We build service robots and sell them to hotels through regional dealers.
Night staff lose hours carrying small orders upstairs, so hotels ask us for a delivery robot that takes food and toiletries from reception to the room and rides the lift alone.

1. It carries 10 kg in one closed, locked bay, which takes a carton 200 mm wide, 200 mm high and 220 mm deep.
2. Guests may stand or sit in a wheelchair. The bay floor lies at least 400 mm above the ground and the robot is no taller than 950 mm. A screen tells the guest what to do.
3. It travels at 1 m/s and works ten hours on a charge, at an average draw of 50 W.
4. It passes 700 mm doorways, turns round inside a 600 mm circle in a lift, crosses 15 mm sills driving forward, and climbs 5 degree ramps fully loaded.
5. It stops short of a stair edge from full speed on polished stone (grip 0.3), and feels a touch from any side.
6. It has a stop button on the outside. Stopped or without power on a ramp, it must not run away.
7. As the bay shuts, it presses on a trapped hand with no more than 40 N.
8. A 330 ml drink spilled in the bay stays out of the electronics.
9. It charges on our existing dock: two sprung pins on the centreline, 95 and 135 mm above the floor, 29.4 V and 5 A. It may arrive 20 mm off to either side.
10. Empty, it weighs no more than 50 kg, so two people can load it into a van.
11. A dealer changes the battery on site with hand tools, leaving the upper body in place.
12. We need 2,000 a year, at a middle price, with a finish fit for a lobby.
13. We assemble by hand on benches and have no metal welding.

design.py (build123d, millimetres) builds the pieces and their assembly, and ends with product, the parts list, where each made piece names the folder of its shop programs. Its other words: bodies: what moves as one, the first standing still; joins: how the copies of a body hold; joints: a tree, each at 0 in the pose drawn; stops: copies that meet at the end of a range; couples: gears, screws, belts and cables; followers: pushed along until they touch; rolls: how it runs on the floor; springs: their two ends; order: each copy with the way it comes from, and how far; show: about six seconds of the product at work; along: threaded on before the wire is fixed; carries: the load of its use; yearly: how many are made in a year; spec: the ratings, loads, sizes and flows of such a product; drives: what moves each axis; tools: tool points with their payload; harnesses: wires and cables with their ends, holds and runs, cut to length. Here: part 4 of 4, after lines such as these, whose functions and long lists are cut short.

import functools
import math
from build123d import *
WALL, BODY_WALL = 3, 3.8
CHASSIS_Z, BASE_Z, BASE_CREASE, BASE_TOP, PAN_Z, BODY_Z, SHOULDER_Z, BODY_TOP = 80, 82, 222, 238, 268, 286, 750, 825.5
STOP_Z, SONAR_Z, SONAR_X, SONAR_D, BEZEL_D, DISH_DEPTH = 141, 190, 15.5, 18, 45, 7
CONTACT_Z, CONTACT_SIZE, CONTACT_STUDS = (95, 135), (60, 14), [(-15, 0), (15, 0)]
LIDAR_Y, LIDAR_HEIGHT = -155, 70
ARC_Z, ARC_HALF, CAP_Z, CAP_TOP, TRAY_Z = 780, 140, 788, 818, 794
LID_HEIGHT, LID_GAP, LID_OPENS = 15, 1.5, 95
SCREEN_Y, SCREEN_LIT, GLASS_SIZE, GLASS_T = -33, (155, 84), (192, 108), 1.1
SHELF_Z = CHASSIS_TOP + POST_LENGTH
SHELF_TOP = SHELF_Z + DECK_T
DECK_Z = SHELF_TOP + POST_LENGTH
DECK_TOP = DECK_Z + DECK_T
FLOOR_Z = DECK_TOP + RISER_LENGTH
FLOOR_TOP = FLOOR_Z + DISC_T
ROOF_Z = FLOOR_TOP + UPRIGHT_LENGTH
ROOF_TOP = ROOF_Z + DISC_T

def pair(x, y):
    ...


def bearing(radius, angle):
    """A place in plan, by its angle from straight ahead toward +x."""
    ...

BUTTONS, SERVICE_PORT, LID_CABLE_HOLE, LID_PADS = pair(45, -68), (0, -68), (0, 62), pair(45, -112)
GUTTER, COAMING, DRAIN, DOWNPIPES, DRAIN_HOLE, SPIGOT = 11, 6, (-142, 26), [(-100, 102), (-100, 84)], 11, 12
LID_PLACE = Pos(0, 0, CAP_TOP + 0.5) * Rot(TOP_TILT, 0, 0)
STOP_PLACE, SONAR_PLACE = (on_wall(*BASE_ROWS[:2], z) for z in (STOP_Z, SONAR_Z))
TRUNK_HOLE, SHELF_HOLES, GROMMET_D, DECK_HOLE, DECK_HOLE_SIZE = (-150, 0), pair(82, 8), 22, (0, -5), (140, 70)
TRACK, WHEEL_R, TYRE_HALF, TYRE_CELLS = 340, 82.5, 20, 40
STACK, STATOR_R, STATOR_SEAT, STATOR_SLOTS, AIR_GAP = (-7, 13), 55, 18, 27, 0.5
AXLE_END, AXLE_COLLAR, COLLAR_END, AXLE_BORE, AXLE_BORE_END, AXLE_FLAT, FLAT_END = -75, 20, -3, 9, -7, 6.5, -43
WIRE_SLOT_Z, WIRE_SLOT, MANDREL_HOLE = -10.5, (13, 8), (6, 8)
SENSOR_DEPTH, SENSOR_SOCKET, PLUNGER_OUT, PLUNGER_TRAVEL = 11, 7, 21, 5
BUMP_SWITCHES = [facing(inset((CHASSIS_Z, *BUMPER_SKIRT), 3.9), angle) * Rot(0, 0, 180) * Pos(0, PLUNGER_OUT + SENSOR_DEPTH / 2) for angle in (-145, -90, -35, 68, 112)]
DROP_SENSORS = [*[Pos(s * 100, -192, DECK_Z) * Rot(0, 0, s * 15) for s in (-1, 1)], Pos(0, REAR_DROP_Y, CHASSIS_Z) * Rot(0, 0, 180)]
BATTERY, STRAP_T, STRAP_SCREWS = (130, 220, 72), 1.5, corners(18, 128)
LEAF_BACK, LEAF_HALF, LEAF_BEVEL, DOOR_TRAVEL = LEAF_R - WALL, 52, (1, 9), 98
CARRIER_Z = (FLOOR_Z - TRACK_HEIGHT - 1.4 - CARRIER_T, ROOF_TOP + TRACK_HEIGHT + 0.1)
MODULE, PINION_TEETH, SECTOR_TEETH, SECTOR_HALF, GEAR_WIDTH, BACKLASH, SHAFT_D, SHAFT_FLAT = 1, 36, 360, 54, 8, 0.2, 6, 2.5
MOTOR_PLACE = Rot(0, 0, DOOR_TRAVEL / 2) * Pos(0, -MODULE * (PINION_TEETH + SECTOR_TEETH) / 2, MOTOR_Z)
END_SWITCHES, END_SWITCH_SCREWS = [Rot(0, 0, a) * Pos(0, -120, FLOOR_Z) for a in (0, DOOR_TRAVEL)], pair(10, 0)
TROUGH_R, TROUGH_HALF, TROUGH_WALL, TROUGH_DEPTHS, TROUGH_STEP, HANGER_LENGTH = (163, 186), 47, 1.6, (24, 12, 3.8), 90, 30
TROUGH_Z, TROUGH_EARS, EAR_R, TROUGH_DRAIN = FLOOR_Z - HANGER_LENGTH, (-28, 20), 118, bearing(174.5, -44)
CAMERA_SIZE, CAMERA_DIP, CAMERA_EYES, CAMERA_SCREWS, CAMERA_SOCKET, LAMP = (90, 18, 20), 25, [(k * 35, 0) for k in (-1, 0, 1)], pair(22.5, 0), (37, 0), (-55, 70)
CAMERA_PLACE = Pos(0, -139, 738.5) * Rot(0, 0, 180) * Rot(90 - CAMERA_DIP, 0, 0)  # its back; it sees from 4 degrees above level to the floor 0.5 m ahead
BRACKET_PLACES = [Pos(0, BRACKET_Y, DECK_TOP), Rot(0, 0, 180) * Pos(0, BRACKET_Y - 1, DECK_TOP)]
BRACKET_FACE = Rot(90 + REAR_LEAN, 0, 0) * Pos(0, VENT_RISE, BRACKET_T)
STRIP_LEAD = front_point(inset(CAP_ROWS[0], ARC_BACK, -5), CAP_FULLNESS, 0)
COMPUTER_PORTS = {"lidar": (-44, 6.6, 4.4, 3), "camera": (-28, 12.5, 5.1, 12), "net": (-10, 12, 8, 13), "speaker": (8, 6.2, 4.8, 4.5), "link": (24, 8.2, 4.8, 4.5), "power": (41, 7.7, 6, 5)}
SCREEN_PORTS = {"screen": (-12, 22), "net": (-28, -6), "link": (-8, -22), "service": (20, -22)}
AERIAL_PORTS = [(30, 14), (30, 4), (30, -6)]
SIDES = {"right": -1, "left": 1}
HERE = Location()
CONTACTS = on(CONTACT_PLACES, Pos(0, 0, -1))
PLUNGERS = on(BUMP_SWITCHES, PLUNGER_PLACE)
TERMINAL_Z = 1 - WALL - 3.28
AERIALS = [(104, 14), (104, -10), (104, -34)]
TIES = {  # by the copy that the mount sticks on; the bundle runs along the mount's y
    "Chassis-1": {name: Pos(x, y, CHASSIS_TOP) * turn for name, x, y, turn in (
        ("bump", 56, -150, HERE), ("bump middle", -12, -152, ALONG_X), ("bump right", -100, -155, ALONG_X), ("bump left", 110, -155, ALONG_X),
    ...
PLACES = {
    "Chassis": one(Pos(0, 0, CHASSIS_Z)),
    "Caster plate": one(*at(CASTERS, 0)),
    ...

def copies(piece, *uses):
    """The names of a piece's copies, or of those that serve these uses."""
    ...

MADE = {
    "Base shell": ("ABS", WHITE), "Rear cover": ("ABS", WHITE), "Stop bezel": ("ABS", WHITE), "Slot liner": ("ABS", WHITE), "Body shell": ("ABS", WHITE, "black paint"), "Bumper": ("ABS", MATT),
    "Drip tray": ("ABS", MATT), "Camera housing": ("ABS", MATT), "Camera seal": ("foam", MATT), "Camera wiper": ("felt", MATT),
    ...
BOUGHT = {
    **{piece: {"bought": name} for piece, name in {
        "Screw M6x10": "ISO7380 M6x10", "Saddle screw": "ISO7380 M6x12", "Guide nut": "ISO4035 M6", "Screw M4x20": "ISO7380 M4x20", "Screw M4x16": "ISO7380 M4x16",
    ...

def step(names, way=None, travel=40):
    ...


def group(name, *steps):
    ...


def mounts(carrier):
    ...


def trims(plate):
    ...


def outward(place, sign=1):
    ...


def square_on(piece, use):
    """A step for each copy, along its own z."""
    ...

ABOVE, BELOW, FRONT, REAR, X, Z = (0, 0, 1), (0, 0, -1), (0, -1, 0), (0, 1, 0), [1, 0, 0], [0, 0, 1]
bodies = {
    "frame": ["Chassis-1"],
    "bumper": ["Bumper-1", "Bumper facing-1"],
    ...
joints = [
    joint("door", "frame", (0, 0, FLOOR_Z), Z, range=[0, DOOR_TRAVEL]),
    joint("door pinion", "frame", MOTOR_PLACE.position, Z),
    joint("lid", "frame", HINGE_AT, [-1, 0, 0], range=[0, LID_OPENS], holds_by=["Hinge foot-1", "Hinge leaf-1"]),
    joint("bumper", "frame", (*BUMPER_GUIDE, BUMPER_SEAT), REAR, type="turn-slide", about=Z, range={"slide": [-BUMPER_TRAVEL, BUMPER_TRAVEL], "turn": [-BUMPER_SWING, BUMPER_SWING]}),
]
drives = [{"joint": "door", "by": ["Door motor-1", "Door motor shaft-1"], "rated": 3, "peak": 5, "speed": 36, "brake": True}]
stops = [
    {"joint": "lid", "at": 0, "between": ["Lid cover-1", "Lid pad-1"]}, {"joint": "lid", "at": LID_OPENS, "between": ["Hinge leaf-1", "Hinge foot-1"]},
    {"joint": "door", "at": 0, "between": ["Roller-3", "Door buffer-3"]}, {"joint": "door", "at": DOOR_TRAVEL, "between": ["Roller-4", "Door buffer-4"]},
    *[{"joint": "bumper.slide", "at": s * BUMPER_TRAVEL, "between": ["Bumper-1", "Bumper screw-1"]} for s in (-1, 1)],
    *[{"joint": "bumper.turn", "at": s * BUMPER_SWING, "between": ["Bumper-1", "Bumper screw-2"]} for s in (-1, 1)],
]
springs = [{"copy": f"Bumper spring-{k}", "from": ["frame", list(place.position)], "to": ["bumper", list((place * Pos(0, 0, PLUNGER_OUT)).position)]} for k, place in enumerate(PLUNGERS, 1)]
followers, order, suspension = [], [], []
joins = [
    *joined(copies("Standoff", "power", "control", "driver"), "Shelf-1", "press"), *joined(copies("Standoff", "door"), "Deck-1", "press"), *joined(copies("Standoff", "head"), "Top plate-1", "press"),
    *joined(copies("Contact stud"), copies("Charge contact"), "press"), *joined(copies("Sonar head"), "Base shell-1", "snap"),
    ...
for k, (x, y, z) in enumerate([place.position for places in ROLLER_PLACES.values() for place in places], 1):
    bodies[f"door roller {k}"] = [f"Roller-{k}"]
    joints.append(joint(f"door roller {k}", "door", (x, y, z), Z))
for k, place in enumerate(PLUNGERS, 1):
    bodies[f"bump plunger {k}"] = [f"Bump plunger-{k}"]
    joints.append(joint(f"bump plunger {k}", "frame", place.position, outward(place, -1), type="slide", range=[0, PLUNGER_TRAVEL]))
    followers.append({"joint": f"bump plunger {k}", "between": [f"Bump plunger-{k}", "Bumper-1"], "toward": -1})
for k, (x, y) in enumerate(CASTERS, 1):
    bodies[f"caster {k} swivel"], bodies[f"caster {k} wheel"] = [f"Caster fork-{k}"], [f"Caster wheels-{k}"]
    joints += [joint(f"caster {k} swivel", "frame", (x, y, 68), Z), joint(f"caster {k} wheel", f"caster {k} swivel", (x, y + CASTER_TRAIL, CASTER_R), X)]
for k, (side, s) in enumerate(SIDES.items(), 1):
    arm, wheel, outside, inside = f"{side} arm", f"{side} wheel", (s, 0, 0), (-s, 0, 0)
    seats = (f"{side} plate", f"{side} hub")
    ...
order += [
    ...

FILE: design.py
    group("rear cover", step("Rear cover-1"), *[step(f"@contact {k}", outward(CONTACTS[0])) for k in (1, 2)],
          *[step(copies("Contact nut", use), outward(CONTACTS[0], -1)) for use in ("contact", "terminal")]),
    group("strap", step("Battery strap-1"), step(copies("Battery pad"), BELOW)),
    *[group(f"bump switch {k}", step([f"Bump switch-{k}", f"Bump plunger-{k}"]), step(f"Bumper spring-{k}", outward(place))) for k, place in enumerate(PLUNGERS, 1)],
    group("camera", step("Camera mount-1"), step("Camera-1", outward(CAMERA_PLACE, -1)), step(copies("Screw M3x6", "camera"), outward(CAMERA_PLACE)), step("Camera seal-1", outward(CAMERA_PLACE, -1))),
    group("camera housing", step("Camera housing-1"), step("Camera wiper-1", FRONT)),
    group("bumper ring", step("Bumper-1"), step("Bumper facing-1", ABOVE)),
    group("neck", step("Slot liner-1"), step("Neck seal-1", BELOW)),
    group("leaf", step("Door leaf-1"), step(copies("Camera window"), FRONT)),
    group("liner", step("Liner-1"), step("Mat-1", ABOVE, 300), step("Sill brush-1", FRONT)),
    group("fan", step("Wall bracket-1"), *[step(names, outward(BRACKET_PLACES[0] * BRACKET_FACE)) for names in ("Fan-1", "Fan guard-1", copies("Screw M4x16"))]),
    group("speaker", step("Wall bracket-2"), *[step(names, outward(BRACKET_PLACES[1] * BRACKET_FACE)) for names in ("Speaker-1", copies("Screw M4x10", "speaker"))]),
    group("door drive", step("Motor bracket-1"), step(["Door motor-1", "Door motor shaft-1"], BELOW), step(copies("Screw M3x8", "motor"), ABOVE),
          step("Pinion-1", ABOVE), step("Pinion washer-1", ABOVE), step(copies("Screw M3x6", "pinion"), ABOVE)),
    *[group(f"{use} carrier", step(f"Carrier-{k}"), step(copies("Roller", use), way), step(copies("Roller screw", use), way)) for k, use, way in ((1, "lower", ABOVE), (2, "upper", BELOW))],
    group("top plate", step("Top plate-1"), step(copies("Standoff", "head"), BELOW), mounts("Top plate-1"), step("Bay grommet-2", ABOVE), step("Bay lamp-1", BELOW), step("@camera", BELOW), step(copies("Screw M3x8", "mount"), ABOVE),
          step("@camera housing", BELOW), step(copies("Housing screw"), ABOVE),
          step(["Head board-1", "Screen computer-1"], ABOVE), step(copies("Screw M3x6", "head") + copies("Screw M3x8", "screen"), ABOVE), step(copies("Cover spacer", "cap"), ABOVE)),
    group("bay", step("Bay floor-1"), step("Bay grommet-1", ABOVE),
          step(copies("Upright"), ABOVE), step(copies("Sunk screw M5x16", "lower"), BELOW), step("@top plate", ABOVE), step(copies("Sunk screw M5x16", "upper"), ABOVE),
          *[part for use, way in (("lower", BELOW), ("upper", ABOVE))
            for part in (step(copies("Door track", use), way), step(copies("Screw M4x8", use) + copies("Door buffer", use), way), step(f"@{use} carrier", way))],
          step("@leaf", FRONT, 90), step(copies("Screw M3x6", "leaf"), ABOVE), step("Sector-1", BELOW), step(copies("Screw M3x10", "sector"), BELOW),
          *[step(name, (*bearing(-1, angle), 0), 20) for name, angle in zip(copies("End switch"), (0, DOOR_TRAVEL))], step(copies("Screw M3x8", "switches") + copies("Tray spacer"), BELOW)),
    group("deck", step("Deck-1"), step(copies("Standoff", "door"), BELOW), mounts("Deck-1"), *trims("Deck-1"), step(["Door board-1", "Computer-1"], ABOVE), step(copies("Screw M3x6", "door"), ABOVE),
          *[step(f"@{name}", ABOVE) for name in ("fan", "speaker", "door drive")], step(copies("Cover bracket", "body"), ABOVE), step(copies("Screw M4x8", "computer", "brackets", "motor"), ABOVE),
          step(copies("Riser"), ABOVE), step(copies("Screw M5x12", "risers"), BELOW), mounts("Riser-1"), mounts("Riser-2"),
          step(copies("Drop sensor", "front"), BELOW), step(copies("Screw M3x8", "drop"), BELOW), step("@neck", BELOW), step(copies("Tapping screw 3.5"), ABOVE)),
    group("lid", step("Lid-1"), mounts("Lid-1"), step("Screen glass-1", outward(LID_PLACE)), step("Screen-1", outward(LID_PLACE, -1)),
          *[step([f"Hinge foot-{k}", f"Hinge leaf-{k}"], outward(LID_PLACE, -1)) for k in (1, 2)], step(copies("Tapping screw 2.9", "hinges"), outward(LID_PLACE, -1), 12),
          step("Lid cover-1", outward(LID_PLACE, -1)), step(copies("Tapping screw 2.9", "cover"), outward(LID_PLACE, -1))),
    group("arc", step("Light arc-1"), step("LED strip-1", BELOW, 15)),
    group("cap", step("Cap-1"), mounts("Cap-1"), step([*copies("Panel button"), "Service port-1", *copies("Lid pad")], ABOVE), step(copies("Panel nut") + copies("Aerial"), BELOW),
          step("@arc", BELOW), step(copies("Tapping screw 2.9", "arc"), BELOW), step("@lid", ABOVE, 60), step("Hinge plate-1", BELOW), step(copies("Screw M3x10", "hinges"), BELOW)),
    group("surround", step("Surround-1"), *square_on("Doorway brush", "all")),
    group("body cover", step("Body shell-1"), step("@surround", (0, -0.7071, 0.7071), 120), step("Top rim-1", ABOVE), step("Hump-1", ABOVE), step(copies("Tapping screw 2.9", "hump"), BELOW)),
    step("Chassis-1"), mounts("Chassis-1"), step(copies("Post", "base"), ABOVE), step(copies("Screw M5x16"), BELOW),
    step(copies("Cover bracket", "base"), ABOVE), step(copies("Screw M4x10", "brackets"), ABOVE), step("@bumper ring", BELOW), step(copies("Bumper washer"), BELOW, 70), step(copies("Bumper screw"), BELOW),
    *[step(f"@bump switch {k}", BELOW, 70) for k, _ in enumerate(BUMP_SWITCHES, 1)], step(copies("Drop sensor", "rear"), BELOW, 70), step(copies("Screw M3x8", "sensors"), BELOW),
    *[step([f"Caster {part}-{k}" for part in ("plate", "fork", "wheels")], BELOW, 90) for k in (1, 2, 3, 4)], step(copies("Screw M6x10", "casters"), BELOW),
    step(copies("Pivot fork"), BELOW, 70), step(copies("Screw M6x10", "forks"), BELOW, 70), *suspension,
    step("Battery tray-1", ABOVE, 110), step("Battery stop-1", ABOVE, 110), step(copies("Screw M4x8", "stop"), ABOVE), mounts("Battery stop-1"),
    step("Battery-1", ABOVE, 110), {"put": ["@strap"], "path": [[0, 10, 0], [0, 0, 110]]}, step(copies("Screw M4x8", "strap"), ABOVE, 110),
    step("@shelf", ABOVE), step(copies("Screw M5x12", "shelf"), ABOVE),
    step("@base cover", ABOVE, 220), step(copies("Screw M4x8", "base"), ABOVE, 70),
    step("@deck", ABOVE, 70), step(copies("Screw M5x12", "deck"), ABOVE),
    step("@bay", ABOVE), step(copies("Sunk screw M5x16", "risers"), ABOVE), step("Drip tray-1", (-1, 0, 0), 280), step(copies("Screw M4x8", "tray"), BELOW),
    step("@liner", REAR, 350), step(copies("Screw M4x20"), ABOVE, 340), step(copies("Roof plug"), ABOVE), mounts("Liner-1"), *[step(f"Brush strip-{k}", (s, 0, 0), 8) for k, s in ((1, -1), (2, 1))],
    step(copies("Shell stay"), ABOVE), step(copies("Screw M4x8", "stays"), ABOVE),
    step("@cap", ABOVE), step(copies("Screw M4x8", "cap"), ABOVE, 70) | {"aside": {name: [0, 300, 100] for name in bodies["lid"]}},
    {"put": ["@body cover"], "path": [[0, 0, 20], [0, -14, 220], [0, 0, 340]]}, *square_on("Screw M4x10", "body"),  # it comes down 14 ahead of its place, until the sill is past the cap
    step("@rear cover", REAR, 130), *square_on("Screw M4x8", "rear"),
]


# ---- Wiring
# Rails   BAT     battery, 25.9 V, 15 A fuse; the control board reads its voltage, and its temperature by "Pack thermistor" and "Supervision"
#         DOCK    charger, 29.4 V 5 A, through the charge switch, a shunt, diodes and a 7.5 A fuse; the control board reads voltage and current and works the switch by "Supervision"
#         VDRIVE  BAT through the relay and a 10 A fuse a wheel: the bridges, 6 A each; each driver's chopper holds it under 35 V in braking
#         VLOGIC  BAT through a 5 A fuse and the main switch, a latched MOSFET. The power button closes it by "Buttons", "Mast" and "Trunk supply";
#                 the control board opens it, once the robot stands and the computers are down. Off, a relay on each driver shorts the windings
#         VAUX    VLOGIC through a 1.1 A fuse: stop loop, relay coils, precharge, and the drivers' logic and gates, 0.2 A
#         +12V    power board, 5 A; 3.6 A with all on: computer with lidar, camera and speaker 1.9 A (3 A fuse), door 0.7 A, +12VF 1 A
#         +12VF   the same through a 2 A fuse: fan, screen computer, lamps
#         +5V     power board, 0.5 A, through a 0.75 A fuse: control board; +5VF and +5VR, through a 0.2 A fuse each: front and rear drop sensors
# Loads   hub motors, Hall sensors, encoders: driver boards, by "Right motor" and "Left motor"; 5.5 A a phase, 14.4 A for seconds
#         stop button: one contact drops the relay and the precharge; the other, DRIVE_EN, makes both drivers short their windings and cuts the door motor's supply,
#         by "Stop button", "Control" and the three "bus" harnesses
#         bump switches, drop sensors, sonar: control board          door motor, its encoder, end switches, fan: door board
#         lidar, camera, speaker: computer      light arc, bay lamp, buttons: head board      screen, aerials, service port: screen computer
EAST, WEST, NORTH, SOUTH = (1, 0, 0), (-1, 0, 0), (0, 1, 0), (0, -1, 0)
COLOURS = ["white", "blue", "yellow", "green", "orange", "grey", "violet"]


def header(board, ref, copy=1, **words):
    return {"board": f"{board} board-{copy}", "ref": ref, "keyed": "label", **words}


def end(piece, by, point, out, row=EAST, place=HERE, **words):
    turned_by = lambda way: list((place * Pos(way)).position - place.position)
    return {"on": piece, "by": by, "at": list((place * Pos(point)).position), "out": turned_by(out), "row": turned_by(row), "keyed": "label", **words}


def ties(d, *names):
    """Ties round a bundle d across, on the mounts of these names."""
    places = [item for mounted in TIES.values() for item in mounted.items()]
    return {name: {"tie": f"Tie mount-{k}", "at": list((place * Pos(0, 0, 3.8 + d / 2)).position), "along": list(Plane(place).y_dir)}
            for k, (name, place) in enumerate(places, 1) if name in names}


def fork(point, along):
    return {"at": list(point), "along": list(along)}


def leads(a, b, nets, size="AWG26", amps=0.1, first=1):
    """Pin for pin, from pin first of a to pin 1 of b."""
    colour = lambda k, net: "black" if net == "GND" else "red" if net[0] == "+" or net in ("BAT", "VRIGHT>VDRIVE", "VLEFT>VDRIVE", "VAUX") else COLOURS[k % len(COLOURS)]
    return [[net, f"{a}.{first + k}", f"{b}.{k + 1}", f"{size} {colour(k, net)}", amps] for k, net in enumerate(nets.split())]


def harness(name, after, ends, runs, wires=(), holds=(), cables=()):
    return {"name": name, "after": after, "ends": ends, "holds": dict(holds), "runs": runs, "wires": list(wires), "cables": list(cables)}


def link(name, after, a, b, way, nets, size="AWG26", amps=0.1, holds=(), **cover):
    return harness(name, after, {"a": a, "b": b}, [{"via": ["a", *way, "b"], **cover}], leads("a", "b", nets, size, amps), holds)


def computer_port(name, by, **words):
    return end("Computer-1", by, (COMPUTER_PORTS[name][0], -50, 17), SOUTH, place=PLACES["Computer"]["all"][0], **words)


def screen_port(name, by, **words):
    return end("Screen computer-1", by, (*SCREEN_PORTS[name], 8), ABOVE, place=PLACES["Screen computer"]["all"][0], **words)


def motor_harness(k, side, s):
    wheel, later = PLACES["Axle"][f"{side} wheel"][0], {"after": "@shelf"}
    x = lambda z: s * (TRACK / 2 + z)
    potted = lambda z, up, along: {"by": "glue", "on": f"Axle-{k}", "at": [x(z), 0, WHEEL_R + up], "along": along}
    return harness(
        f"{side.capitalize()} motor", f"Hall board-{k}",
        {"coils": end(f"Stator-{k}", "lead", (0, 28, STACK[0] + 1.5), SOUTH, place=wheel), "hall": header("Hall", "J1", k),
         "phases": header("Driver", "J2", k, fitted_in_place=True, **later), "sensors": header("Driver", "J3", k, fitted_in_place=True, **later)},
        [["coils", 19, "slot"], ["hall", 16, "slot"], {"via": ["slot", 75, [x(-20), 0, WHEEL_R], "mouth"], "cover": "sleeve"},
         {"via": ["mouth", 235, [s * 78, -12, 98], [s * 82, -58, 140], [s * 81, 5, 186], [s * 90, 16, 201], f"{side} motor"], "cover": "braid"},
         [f"{side} motor", 108, [s * 106, 56, 210], [s * 112, 25, 226], "phases"], [f"{side} motor", 110, [s * 100, 56, 208], [s * 108, 30, 216], "sensors"]],
        leads("phases", "coils", "U V W", "AWG16 PTFE", 5.5) + leads("sensors", "hall", "+5V GND HA HB HC EA EB", "AWG28 PTFE"),
        {"slot": potted(WIRE_SLOT_Z + 1.5, 11, Z), "mouth": potted(AXLE_END + 3, 0, X), f"{side} motor": ties(5, f"{side} motor")[f"{side} motor"] | later})


ON_COVER, ON_DECK = {"after": "@rear cover"}, {"after": "@deck"}
HOSE = {"kind": "PU hose 8x6", "d": 8, "from": "a", "to": "b"}
harnesses = [
    *[motor_harness(k, side, s) for k, (side, s) in enumerate(SIDES.items(), 1)],
    link("Battery", "@body cover", header("Power", "J1"), end("Battery-1", "lead", (40, BATTERY[1] / 2, 140), NORTH),
         [180, [38, 122, 243], [36, 138, 222], [34, 154, 186], [38, 140, 146]], "GND BAT", "AWG12 silicone", 13),
    link("Pack thermistor", "@body cover", header("Power", "J9"), end("Battery-1", "lead", (32, BATTERY[1] / 2, 153), NORTH),
         [135, [22, 122, 222], [23, 144, 208], [23, 152, 186], [28, 138, 158]], "PACK_TEMP GND", cover="sleeve"),
    link("Right supply", "@shelf", header("Power", "J2"), header("Driver", "J1", 1), [150, [30, 58, 228], [-45, 70, 216], "right supply", 80, [-118, 64, 226]], "GND VRIGHT>VDRIVE", "AWG16 silicone", 6, ties(5.8, "right supply")),
    link("Left supply", "@shelf", header("Power", "J3"), header("Driver", "J1", 2), [165, [62, 15, 226], [80, -42, 222], [118, -54, 226]], "GND VLEFT>VDRIVE", "AWG16 silicone", 6),
    link("Control", "@shelf", header("Power", "J6"), header("Control", "J1"), [85, [44, -8, 220]], "+5V GND RELAY DRIVE_EN VSENSE VAUX", "AWG24", 0.3),
    link("Supervision", "@shelf", header("Power", "J8"), header("Control", "J9"), [90, [-3, -8, 222]], "BUTTON OFF CHARGE_ON DOCKED CHARGE_AMPS PACK_TEMP GND"),
    link("Right bus", "@shelf", header("Control", "J2"), header("Driver", "J4", 1), [75, [-92, -48, 218]], "CANH CANL DRIVE_EN GND VAUX", cover="twisted"),
    link("Left bus", "@shelf", header("Control", "J3"), header("Driver", "J4", 2), [175, [100, -50, 211], [134, -25, 216], [136, 25, 218]], "CANH CANL DRIVE_EN GND VAUX", cover="twisted"),
    harness("Bump switches", "@shelf",
            {"a": header("Control", "J5"), **{f"s{k}": end(f"Bump switch-{k}", "JST PH 3", (0, 0, SENSOR_SOCKET), ABOVE, place=place) for k, place in enumerate(BUMP_SWITCHES[:3], 1)}},
            [["a", 120, [54, -118, 215], [56, -133, 186], "bump down", 70, "bump"], ["bump", 85, [35, -168, 92], "bump middle", 95, [-42, -160, 88], "bump right", 85, [-148, -146, 104], "s1"],
             ["bump", 115, [48, -196, 96], [14, -208, 105], "s2"], ["bump", 65, [75, -164, 93], "bump left", 75, [150, -146, 104], "s3"]],
            [wire for k in (1, 2, 3) for wire in leads("a", f"s{k}", f"BUMP{k} GND", first=2 * k - 1)], ties(2.9, "bump down", "bump") | ties(1.9, "bump middle", "bump right", "bump left")),
    harness("Front drop sensors", "@shelf",
            {"a": header("Control", "J6"), **{f"s{k}": end(f"Drop sensor-{k}", "JST PH 3", (0, 0, SENSOR_SOCKET), ABOVE, place=DROP_SENSORS[k - 1], **ON_DECK) for k in (1, 2)}},
            [{"via": ["a", 220, [18, -20, 230], [46, -28, 296], [61, -52, 298], "drop"], "cover": "twisted"},
             ["drop", 110, [40, -165, 297], "drop right", 105, [-85, -166, 304], "s1"], ["drop", 90, [85, -165, 310], "s2"]],
            [wire for k in (1, 2) for wire in leads("a", f"s{k}", f"+5VF GND DROP{k}", first=3 * k - 2)], {name: tie | ON_DECK for name, tie in (ties(2.9, "drop") | ties(2.1, "drop right")).items()}),
    harness("Rear sensors", "@shelf",
            {"a": header("Control", "J7"), "floor": end("Drop sensor-3", "JST PH 3", (0, 0, SENSOR_SOCKET), ABOVE, place=DROP_SENSORS[2]),
             **{f"s{k}": end(f"Bump switch-{k}", "JST PH 3", (0, 0, SENSOR_SOCKET), ABOVE, place=BUMP_SWITCHES[k - 1]) for k in (4, 5)}},
            [["a", 75, [75, -64, 212], [78, -42, 196], "rear 1", 145, [67, 10, 194], "rear 2", 155, [80, 153, 186], [78, 140, 108], "rear 3"], ["rear 3", 65, [76, 186, 108], "s4"],
             ["rear 3", 80, [58, 186, 92], [40, 203, 91], "rear 4"], ["rear 4", 85, [-2, 186, 100], "floor"], ["rear 4", 110, [-50, 204, 100], "s5"]],
            leads("a", "floor", "+5VR GND DROP3") + leads("a", "s4", "BUMP4 GND", first=4) + leads("a", "s5", "BUMP5 GND", first=6), ties(3.2, "rear 1", "rear 2", "rear 3") | ties(2.7, "rear 4")),
    harness("Sonar", "@shelf",
            {"a": header("Control", "J8"), **{f"s{k}": end(f"Sonar head-{k}", "JST PH 2", (x, y, -21), BELOW, place=SONAR_PLACE) for k, (x, y) in enumerate(pair(SONAR_X, 0), 1)}},
            [["a", 140, [68, -105, 218], [70, -150, 200], "y"], ["y", 80, [0, -194, 198], "s1"], ["y", 50, [26, -192, 194], "s2"]],
            leads("a", "s1", "PING GND") + leads("a", "s2", "ECHO GND", first=3), {"y": fork((48, -188, 198), WEST)}),
    link("Stop button", "@shelf", header("Power", "J4"), end("Stop button-1", "JST XH 4", (0, 0, -37), BELOW, place=STOP_PLACE),
         [70, [-32, 22, 220], "stop", 265, [-22, -45, 212], [-36, -100, 214], [-44, -130, 196], [-40, -140, 160], [-8, -165, 140]], "VAUX COIL +5V DRIVE_EN", "AWG22", holds=ties(4.4, "stop"), cover="sleeve"),
    harness("Dock", "Contact nut-1",
            {"a": header("Power", "J5", **ON_COVER), **{f"r{k}": end(f"Contact stud-{2 * k}", "ring M4", (*CONTACT_STUDS[1], TERMINAL_Z), EAST, BELOW, place) for k, place in enumerate(CONTACTS, 1)}},
            [["a", 135, [-38, 125, 226], [-38, 160, 212], "y"], ["y", 100, [-48, 222, 110], "r1"], ["y", 50, "r2"]],
            [["GND", "a.1", "r1.1", "AWG18 black", 5], ["DOCK", "a.2", "r2.1", "AWG18 red", 5]], {"y": fork((-42, 212, 170), BELOW)}),
    link("Trunk supply", "@shelf", header("Power", "J7"), header("Door", "J1", **ON_DECK), [175, [-44, 15, 250], [-38, -22, 300], [-36, -42, 330]], "GND +12V POWER", "AWG18", 3.6),
    link("Trunk bus", "@shelf", header("Control", "J4"), header("Door", "J2", **ON_DECK), [170, [-50, -22, 228], [-50, -25, 295], [-49, -52, 322]], "CANH CANL DRIVE_EN GND", cover="twisted"),
    link("Lidar", "@shelf", end("Lidar-1", "JST GH 4", (-28, LIDAR_Y, SHELF_TOP + 14.2), WEST, NORTH), computer_port("lidar", "JST GH 4", **ON_DECK),
         [90, [-68, -148, 200], "lidar", 260, [-78, -40, 198], [-62, 0, 240], [-56, 18, 292], [-46, 50, 303]], "+5V GND TX RX", amps=0.4, holds=ties(2.4, "lidar"), cover="twisted"),
    harness("Computer", "@door drive",
            {"a": header("Door", "J3"), "b": header("Door", "J4"), "power": computer_port("power", "JST XH 2"), "link": computer_port("link", "JST PH 3")},
            [["a", 60, [39, -38, 320], "y"], ["b", 60, [28, -38, 318], "y"], ["y", 60, "computer"], ["computer", 43, "power"], ["computer", 45, "link"]],
            leads("a", "power", "+12VC GND", "AWG22", 1.9) + leads("b", "link", "CANH CANL GND"), ties(3.4, "computer") | {"y": fork((32, -10, 305), NORTH)}),
    link("Fan", "@door drive", header("Door", "J8"), end("Fan-1", "lead", (30, 0, 3), EAST, NORTH, BRACKET_PLACES[0] * BRACKET_FACE),
         [130, [60, -50, 318], "fan 1", 145, [100, 78, 296], "fan 2", 100, [62, 208, 330]], "+12VF FAN", holds=ties(1.9, "fan 1", "fan 2")),
    link("Speaker", "@door drive", computer_port("speaker", "JST PH 2"), end("Speaker-1", "lead", (16, 0, 17), EAST, NORTH, BRACKET_PLACES[1] * BRACKET_FACE),
         [270, [4, 30, 303], [-20, -42, 296], [-60, -48, 296], "speaker", 115, [-48, -190, 330]], "SPK+ SPK-", amps=0.9, holds=ties(1.9, "speaker"), cover="twisted"),
    link("Door motor", "@door drive", header("Door", "J6"), end("Door motor-1", "lead", (-73, 3, -12.5), WEST, NORTH, MOTOR_PLACE), [160, [60, -165, 360]], "M1 M2 +5V GND DA DB", amps=0.6, cover="sleeve"),
    harness("End switches", "Drip tray-1",
            {"a": header("Door", "J7"), **{f"s{k}": end(f"End switch-{k}", "JST PH 3", (0, 0, CARRIER_Z[0] - FLOOR_Z - 11), BELOW, place=place) for k, place in enumerate(END_SWITCHES, 1)}},
            [["a", 70, "switches"], ["switches", 110, [25, -102, 402], "s1"], ["switches", 150, [66, -45, 402], [108, 4, 408], "s2"]],
            leads("a", "s1", "+5V GND SHUT") + leads("a", "s2", "+5V GND OPEN", first=4), ties(2.9, "switches")),
    harness("Mast", "Brush strip-2",
            {"a": header("Door", "J5"), "b": header("Head", "J1"), "usb": computer_port("camera", "USB-A"), "camera plug": end("Camera-1", "USB-C", (*CAMERA_SOCKET, 0), ABOVE, place=CAMERA_PLACE),
             "net": computer_port("net", "RJ45"), "screen net": screen_port("net", "JST GH 8")},
            [["a", 150, [-58, -70, 330], [-66, -10, 315], "mast"], ["usb", 120, [-40, 30, 316], "mast"], ["net", 150, [-26, 14, 312], "mast"],
             {"via": ["mast", 230, [-148, 6, 345], [-148, 0, 460], "mast low", 102, "mast middle", 102, "mast high", 59, "y"], "cover": "braid"},
             ["y", 80, [-120, -4, 784], "b"], ["y", 110, [-132, -30, 778], [-112, -56, 764], "camera", 105, [-48, -72, 762], "camera plug"], ["y", 210, [-115, 8, 786], [-10, 0, 787], "screen net"]],
            leads("a", "b", "+12VF GND CANH CANL POWER", "AWG22", 1), ties(8, "mast", "mast low", "mast middle", "mast high") | ties(3.5, "camera") | {"y": fork((*TRUNK_HOLE, ROOF_TOP), ABOVE)},
            [{"kind": "USB cable", "d": 3.5, "from": "usb", "to": "camera plug", "amps": 0.4}, {"kind": "Cat6 slim", "d": 3.2, "from": "net", "to": "screen net"}]),
    link("Screen computer", "Head board-1", header("Head", "J2"), screen_port("link", "JST PH 4"), [80, [10, -28, 778]], "+12VF GND TX RX", amps=0.7),
    link("Bay lamp", "Head board-1", header("Head", "J5"), end("Bay lamp-1", "JST PH 2", (*LAMP, ROOF_Z + 8), ABOVE), [75, [-68, 45, 776]], "+12VF LAMP"),
    link("Light arc", "@arc", header("Head", "J3", after="@cap"), end("LED strip-1", "lead", STRIP_LEAD, NORTH),
         [148, [-76, -55, 780], [-62, -92, 784], [-14, -98, 788], "arc", 46], "+12VF GND PIXELS", amps=0.2, holds=ties(2.1, "arc")),
    harness("Buttons", "@bay",
            {"a": header("Head", "J4"), **{f"s{k}": end(f"Panel button-{k}", "JST PH 2", (x, y, TRAY_Z + WALL - 17), BELOW) for k, (x, y) in enumerate(BUTTONS, 1)}},
            [["a", 65, [-26, -48, 782], "y"], ["y", 80, [-36, -100, 762], "s1"], ["y", 115, [15, -108, 760], "s2"]],
            leads("a", "s1", "POWER GND") + leads("a", "s2", "RELEASE GND", first=3), {"y": fork((-20, -76, 764), SOUTH)}),
    link("Service port", "@bay", screen_port("service", "JST PH 4"), end("Service port-1", "JST PH 4", (*SERVICE_PORT, TRAY_Z + WALL - 17), BELOW),
         [110, [62, -46, 778], [20, -54, 762]], "VBUS D- D+ GND", cover="twisted"),
    harness("Screen", "Screen-1", {"a": screen_port("screen", "JST SH 12"), "b": end("Screen-1", "JST SH 12", (0, SCREEN_Y + 50, 5), NORTH, place=LID_PLACE)},
            [{"via": ["a", 90, [28, 6, 784], [4, 12, 766], "screen", 145, [0, 64, 795], [0, 84, 815], "lid", 38, "b"], "cover": "twisted"}],
            leads("a", "b", "+5V GND D0+ D0- D1+ D1- D2+ D2- CK+ CK- SCL SDA", "AWG30 PTFE", 0.5), ties(3, "screen", "lid")),
    harness("Drain", "@cap", {"a": end("Cap-1", "fitting", (*DRAIN, TRAY_Z - SPIGOT), BELOW), "b": {"by": "open", "at": [*DOWNPIPES[0], CHASSIS_Z - 10], "out": list(ABOVE)}},
            [["a", 85, "drain high", 152, "drain low", 520, [*DRAIN, FLOOR_Z - 10], [*DOWNPIPES[0], DECK_TOP + 10], [*DOWNPIPES[0], SHELF_Z], "b"]],
            holds=ties(8, "drain high", "drain low"), cables=[HOSE]),
    harness("Tray drain", "Drip tray-1", {"a": end("Drip tray-1", "fitting", (*TROUGH_DRAIN, TROUGH_Z - TROUGH_DEPTHS[0] - SPIGOT), BELOW), "b": {"by": "open", "at": [*DOWNPIPES[1], CHASSIS_Z - 10], "out": list(ABOVE)}},
            [["a", 80, "tray drain", 400, [-98, 0, 340], [-100, 58, 324], [*DOWNPIPES[1], DECK_Z], [*DOWNPIPES[1], SHELF_Z], "b"]], holds=ties(8, "tray drain"), cables=[HOSE]),
    *[harness(f"Aerial {k}", "@bay",
              {"a": end("Screen computer-1", "U.FL", (*port, 8), ABOVE, NORTH, place=PLACES["Screen computer"]["all"][0], exit=EAST), "b": end(f"Aerial-{k}", "lead", (x - 8, y, TRAY_Z - 1.2), EAST, NORTH)},
              [["a", 80, "b"]], cables=[{"kind": "coax", "d": 1.13, "from": "a", "to": "b"}])
      for k, (port, (x, y)) in enumerate(zip(AERIAL_PORTS, AERIALS), 1)],
]

product = {
    "name": "Hotel delivery robot",
    "yearly": 2000,
    "pieces": {**{piece: {"folder": piece.lower().replace(" ", "_"), **dict(zip(("material", "finish", "inside"), look))} for piece, look in MADE.items()}, **BOUGHT},
    "bodies": bodies, "joins": joins, "joints": joints, "stops": stops, "springs": springs, "followers": followers, "drives": drives, "order": order, "harnesses": harnesses,
    "couples": [{"follows": "door pinion", "drive": "door", "ratio": -SECTOR_TEETH / PINION_TEETH, "between": ["Pinion-1", "Sector-1"]}],
    "rolls": {"along": FRONT, "wheels": [["right wheel", "Tyre-1"], ["left wheel", "Tyre-2"], *[[f"caster {k} wheel", f"Caster wheels-{k}"] for k in (1, 2, 3, 4)]]},
    "tools": [{"on": "Liner-1", "at": [0, 0, FLOOR_TOP + 100], "payload_kg": 10}],
    "carries": [{"on": ["Liner-1"], "newtons": 100}],
    "show": [{"light": True, "seconds": 0.3}, {"move": {"roll": 700}, "seconds": 1.5}, {"move": {"door": DOOR_TRAVEL}, "seconds": 2.7}, {"move": {"door": 0}, "seconds": 2.7},
             {"move": {"roll": 0}, "seconds": 1.5}, {"move": {"lid": LID_OPENS}, "seconds": 0.8}, {"move": {"lid": 0}, "seconds": 0.8}],
    "spec": {"size": [450, 496, 846], "grams": 45000, "volts": 25.9, "watts": 50, "run_hours": 10},
}
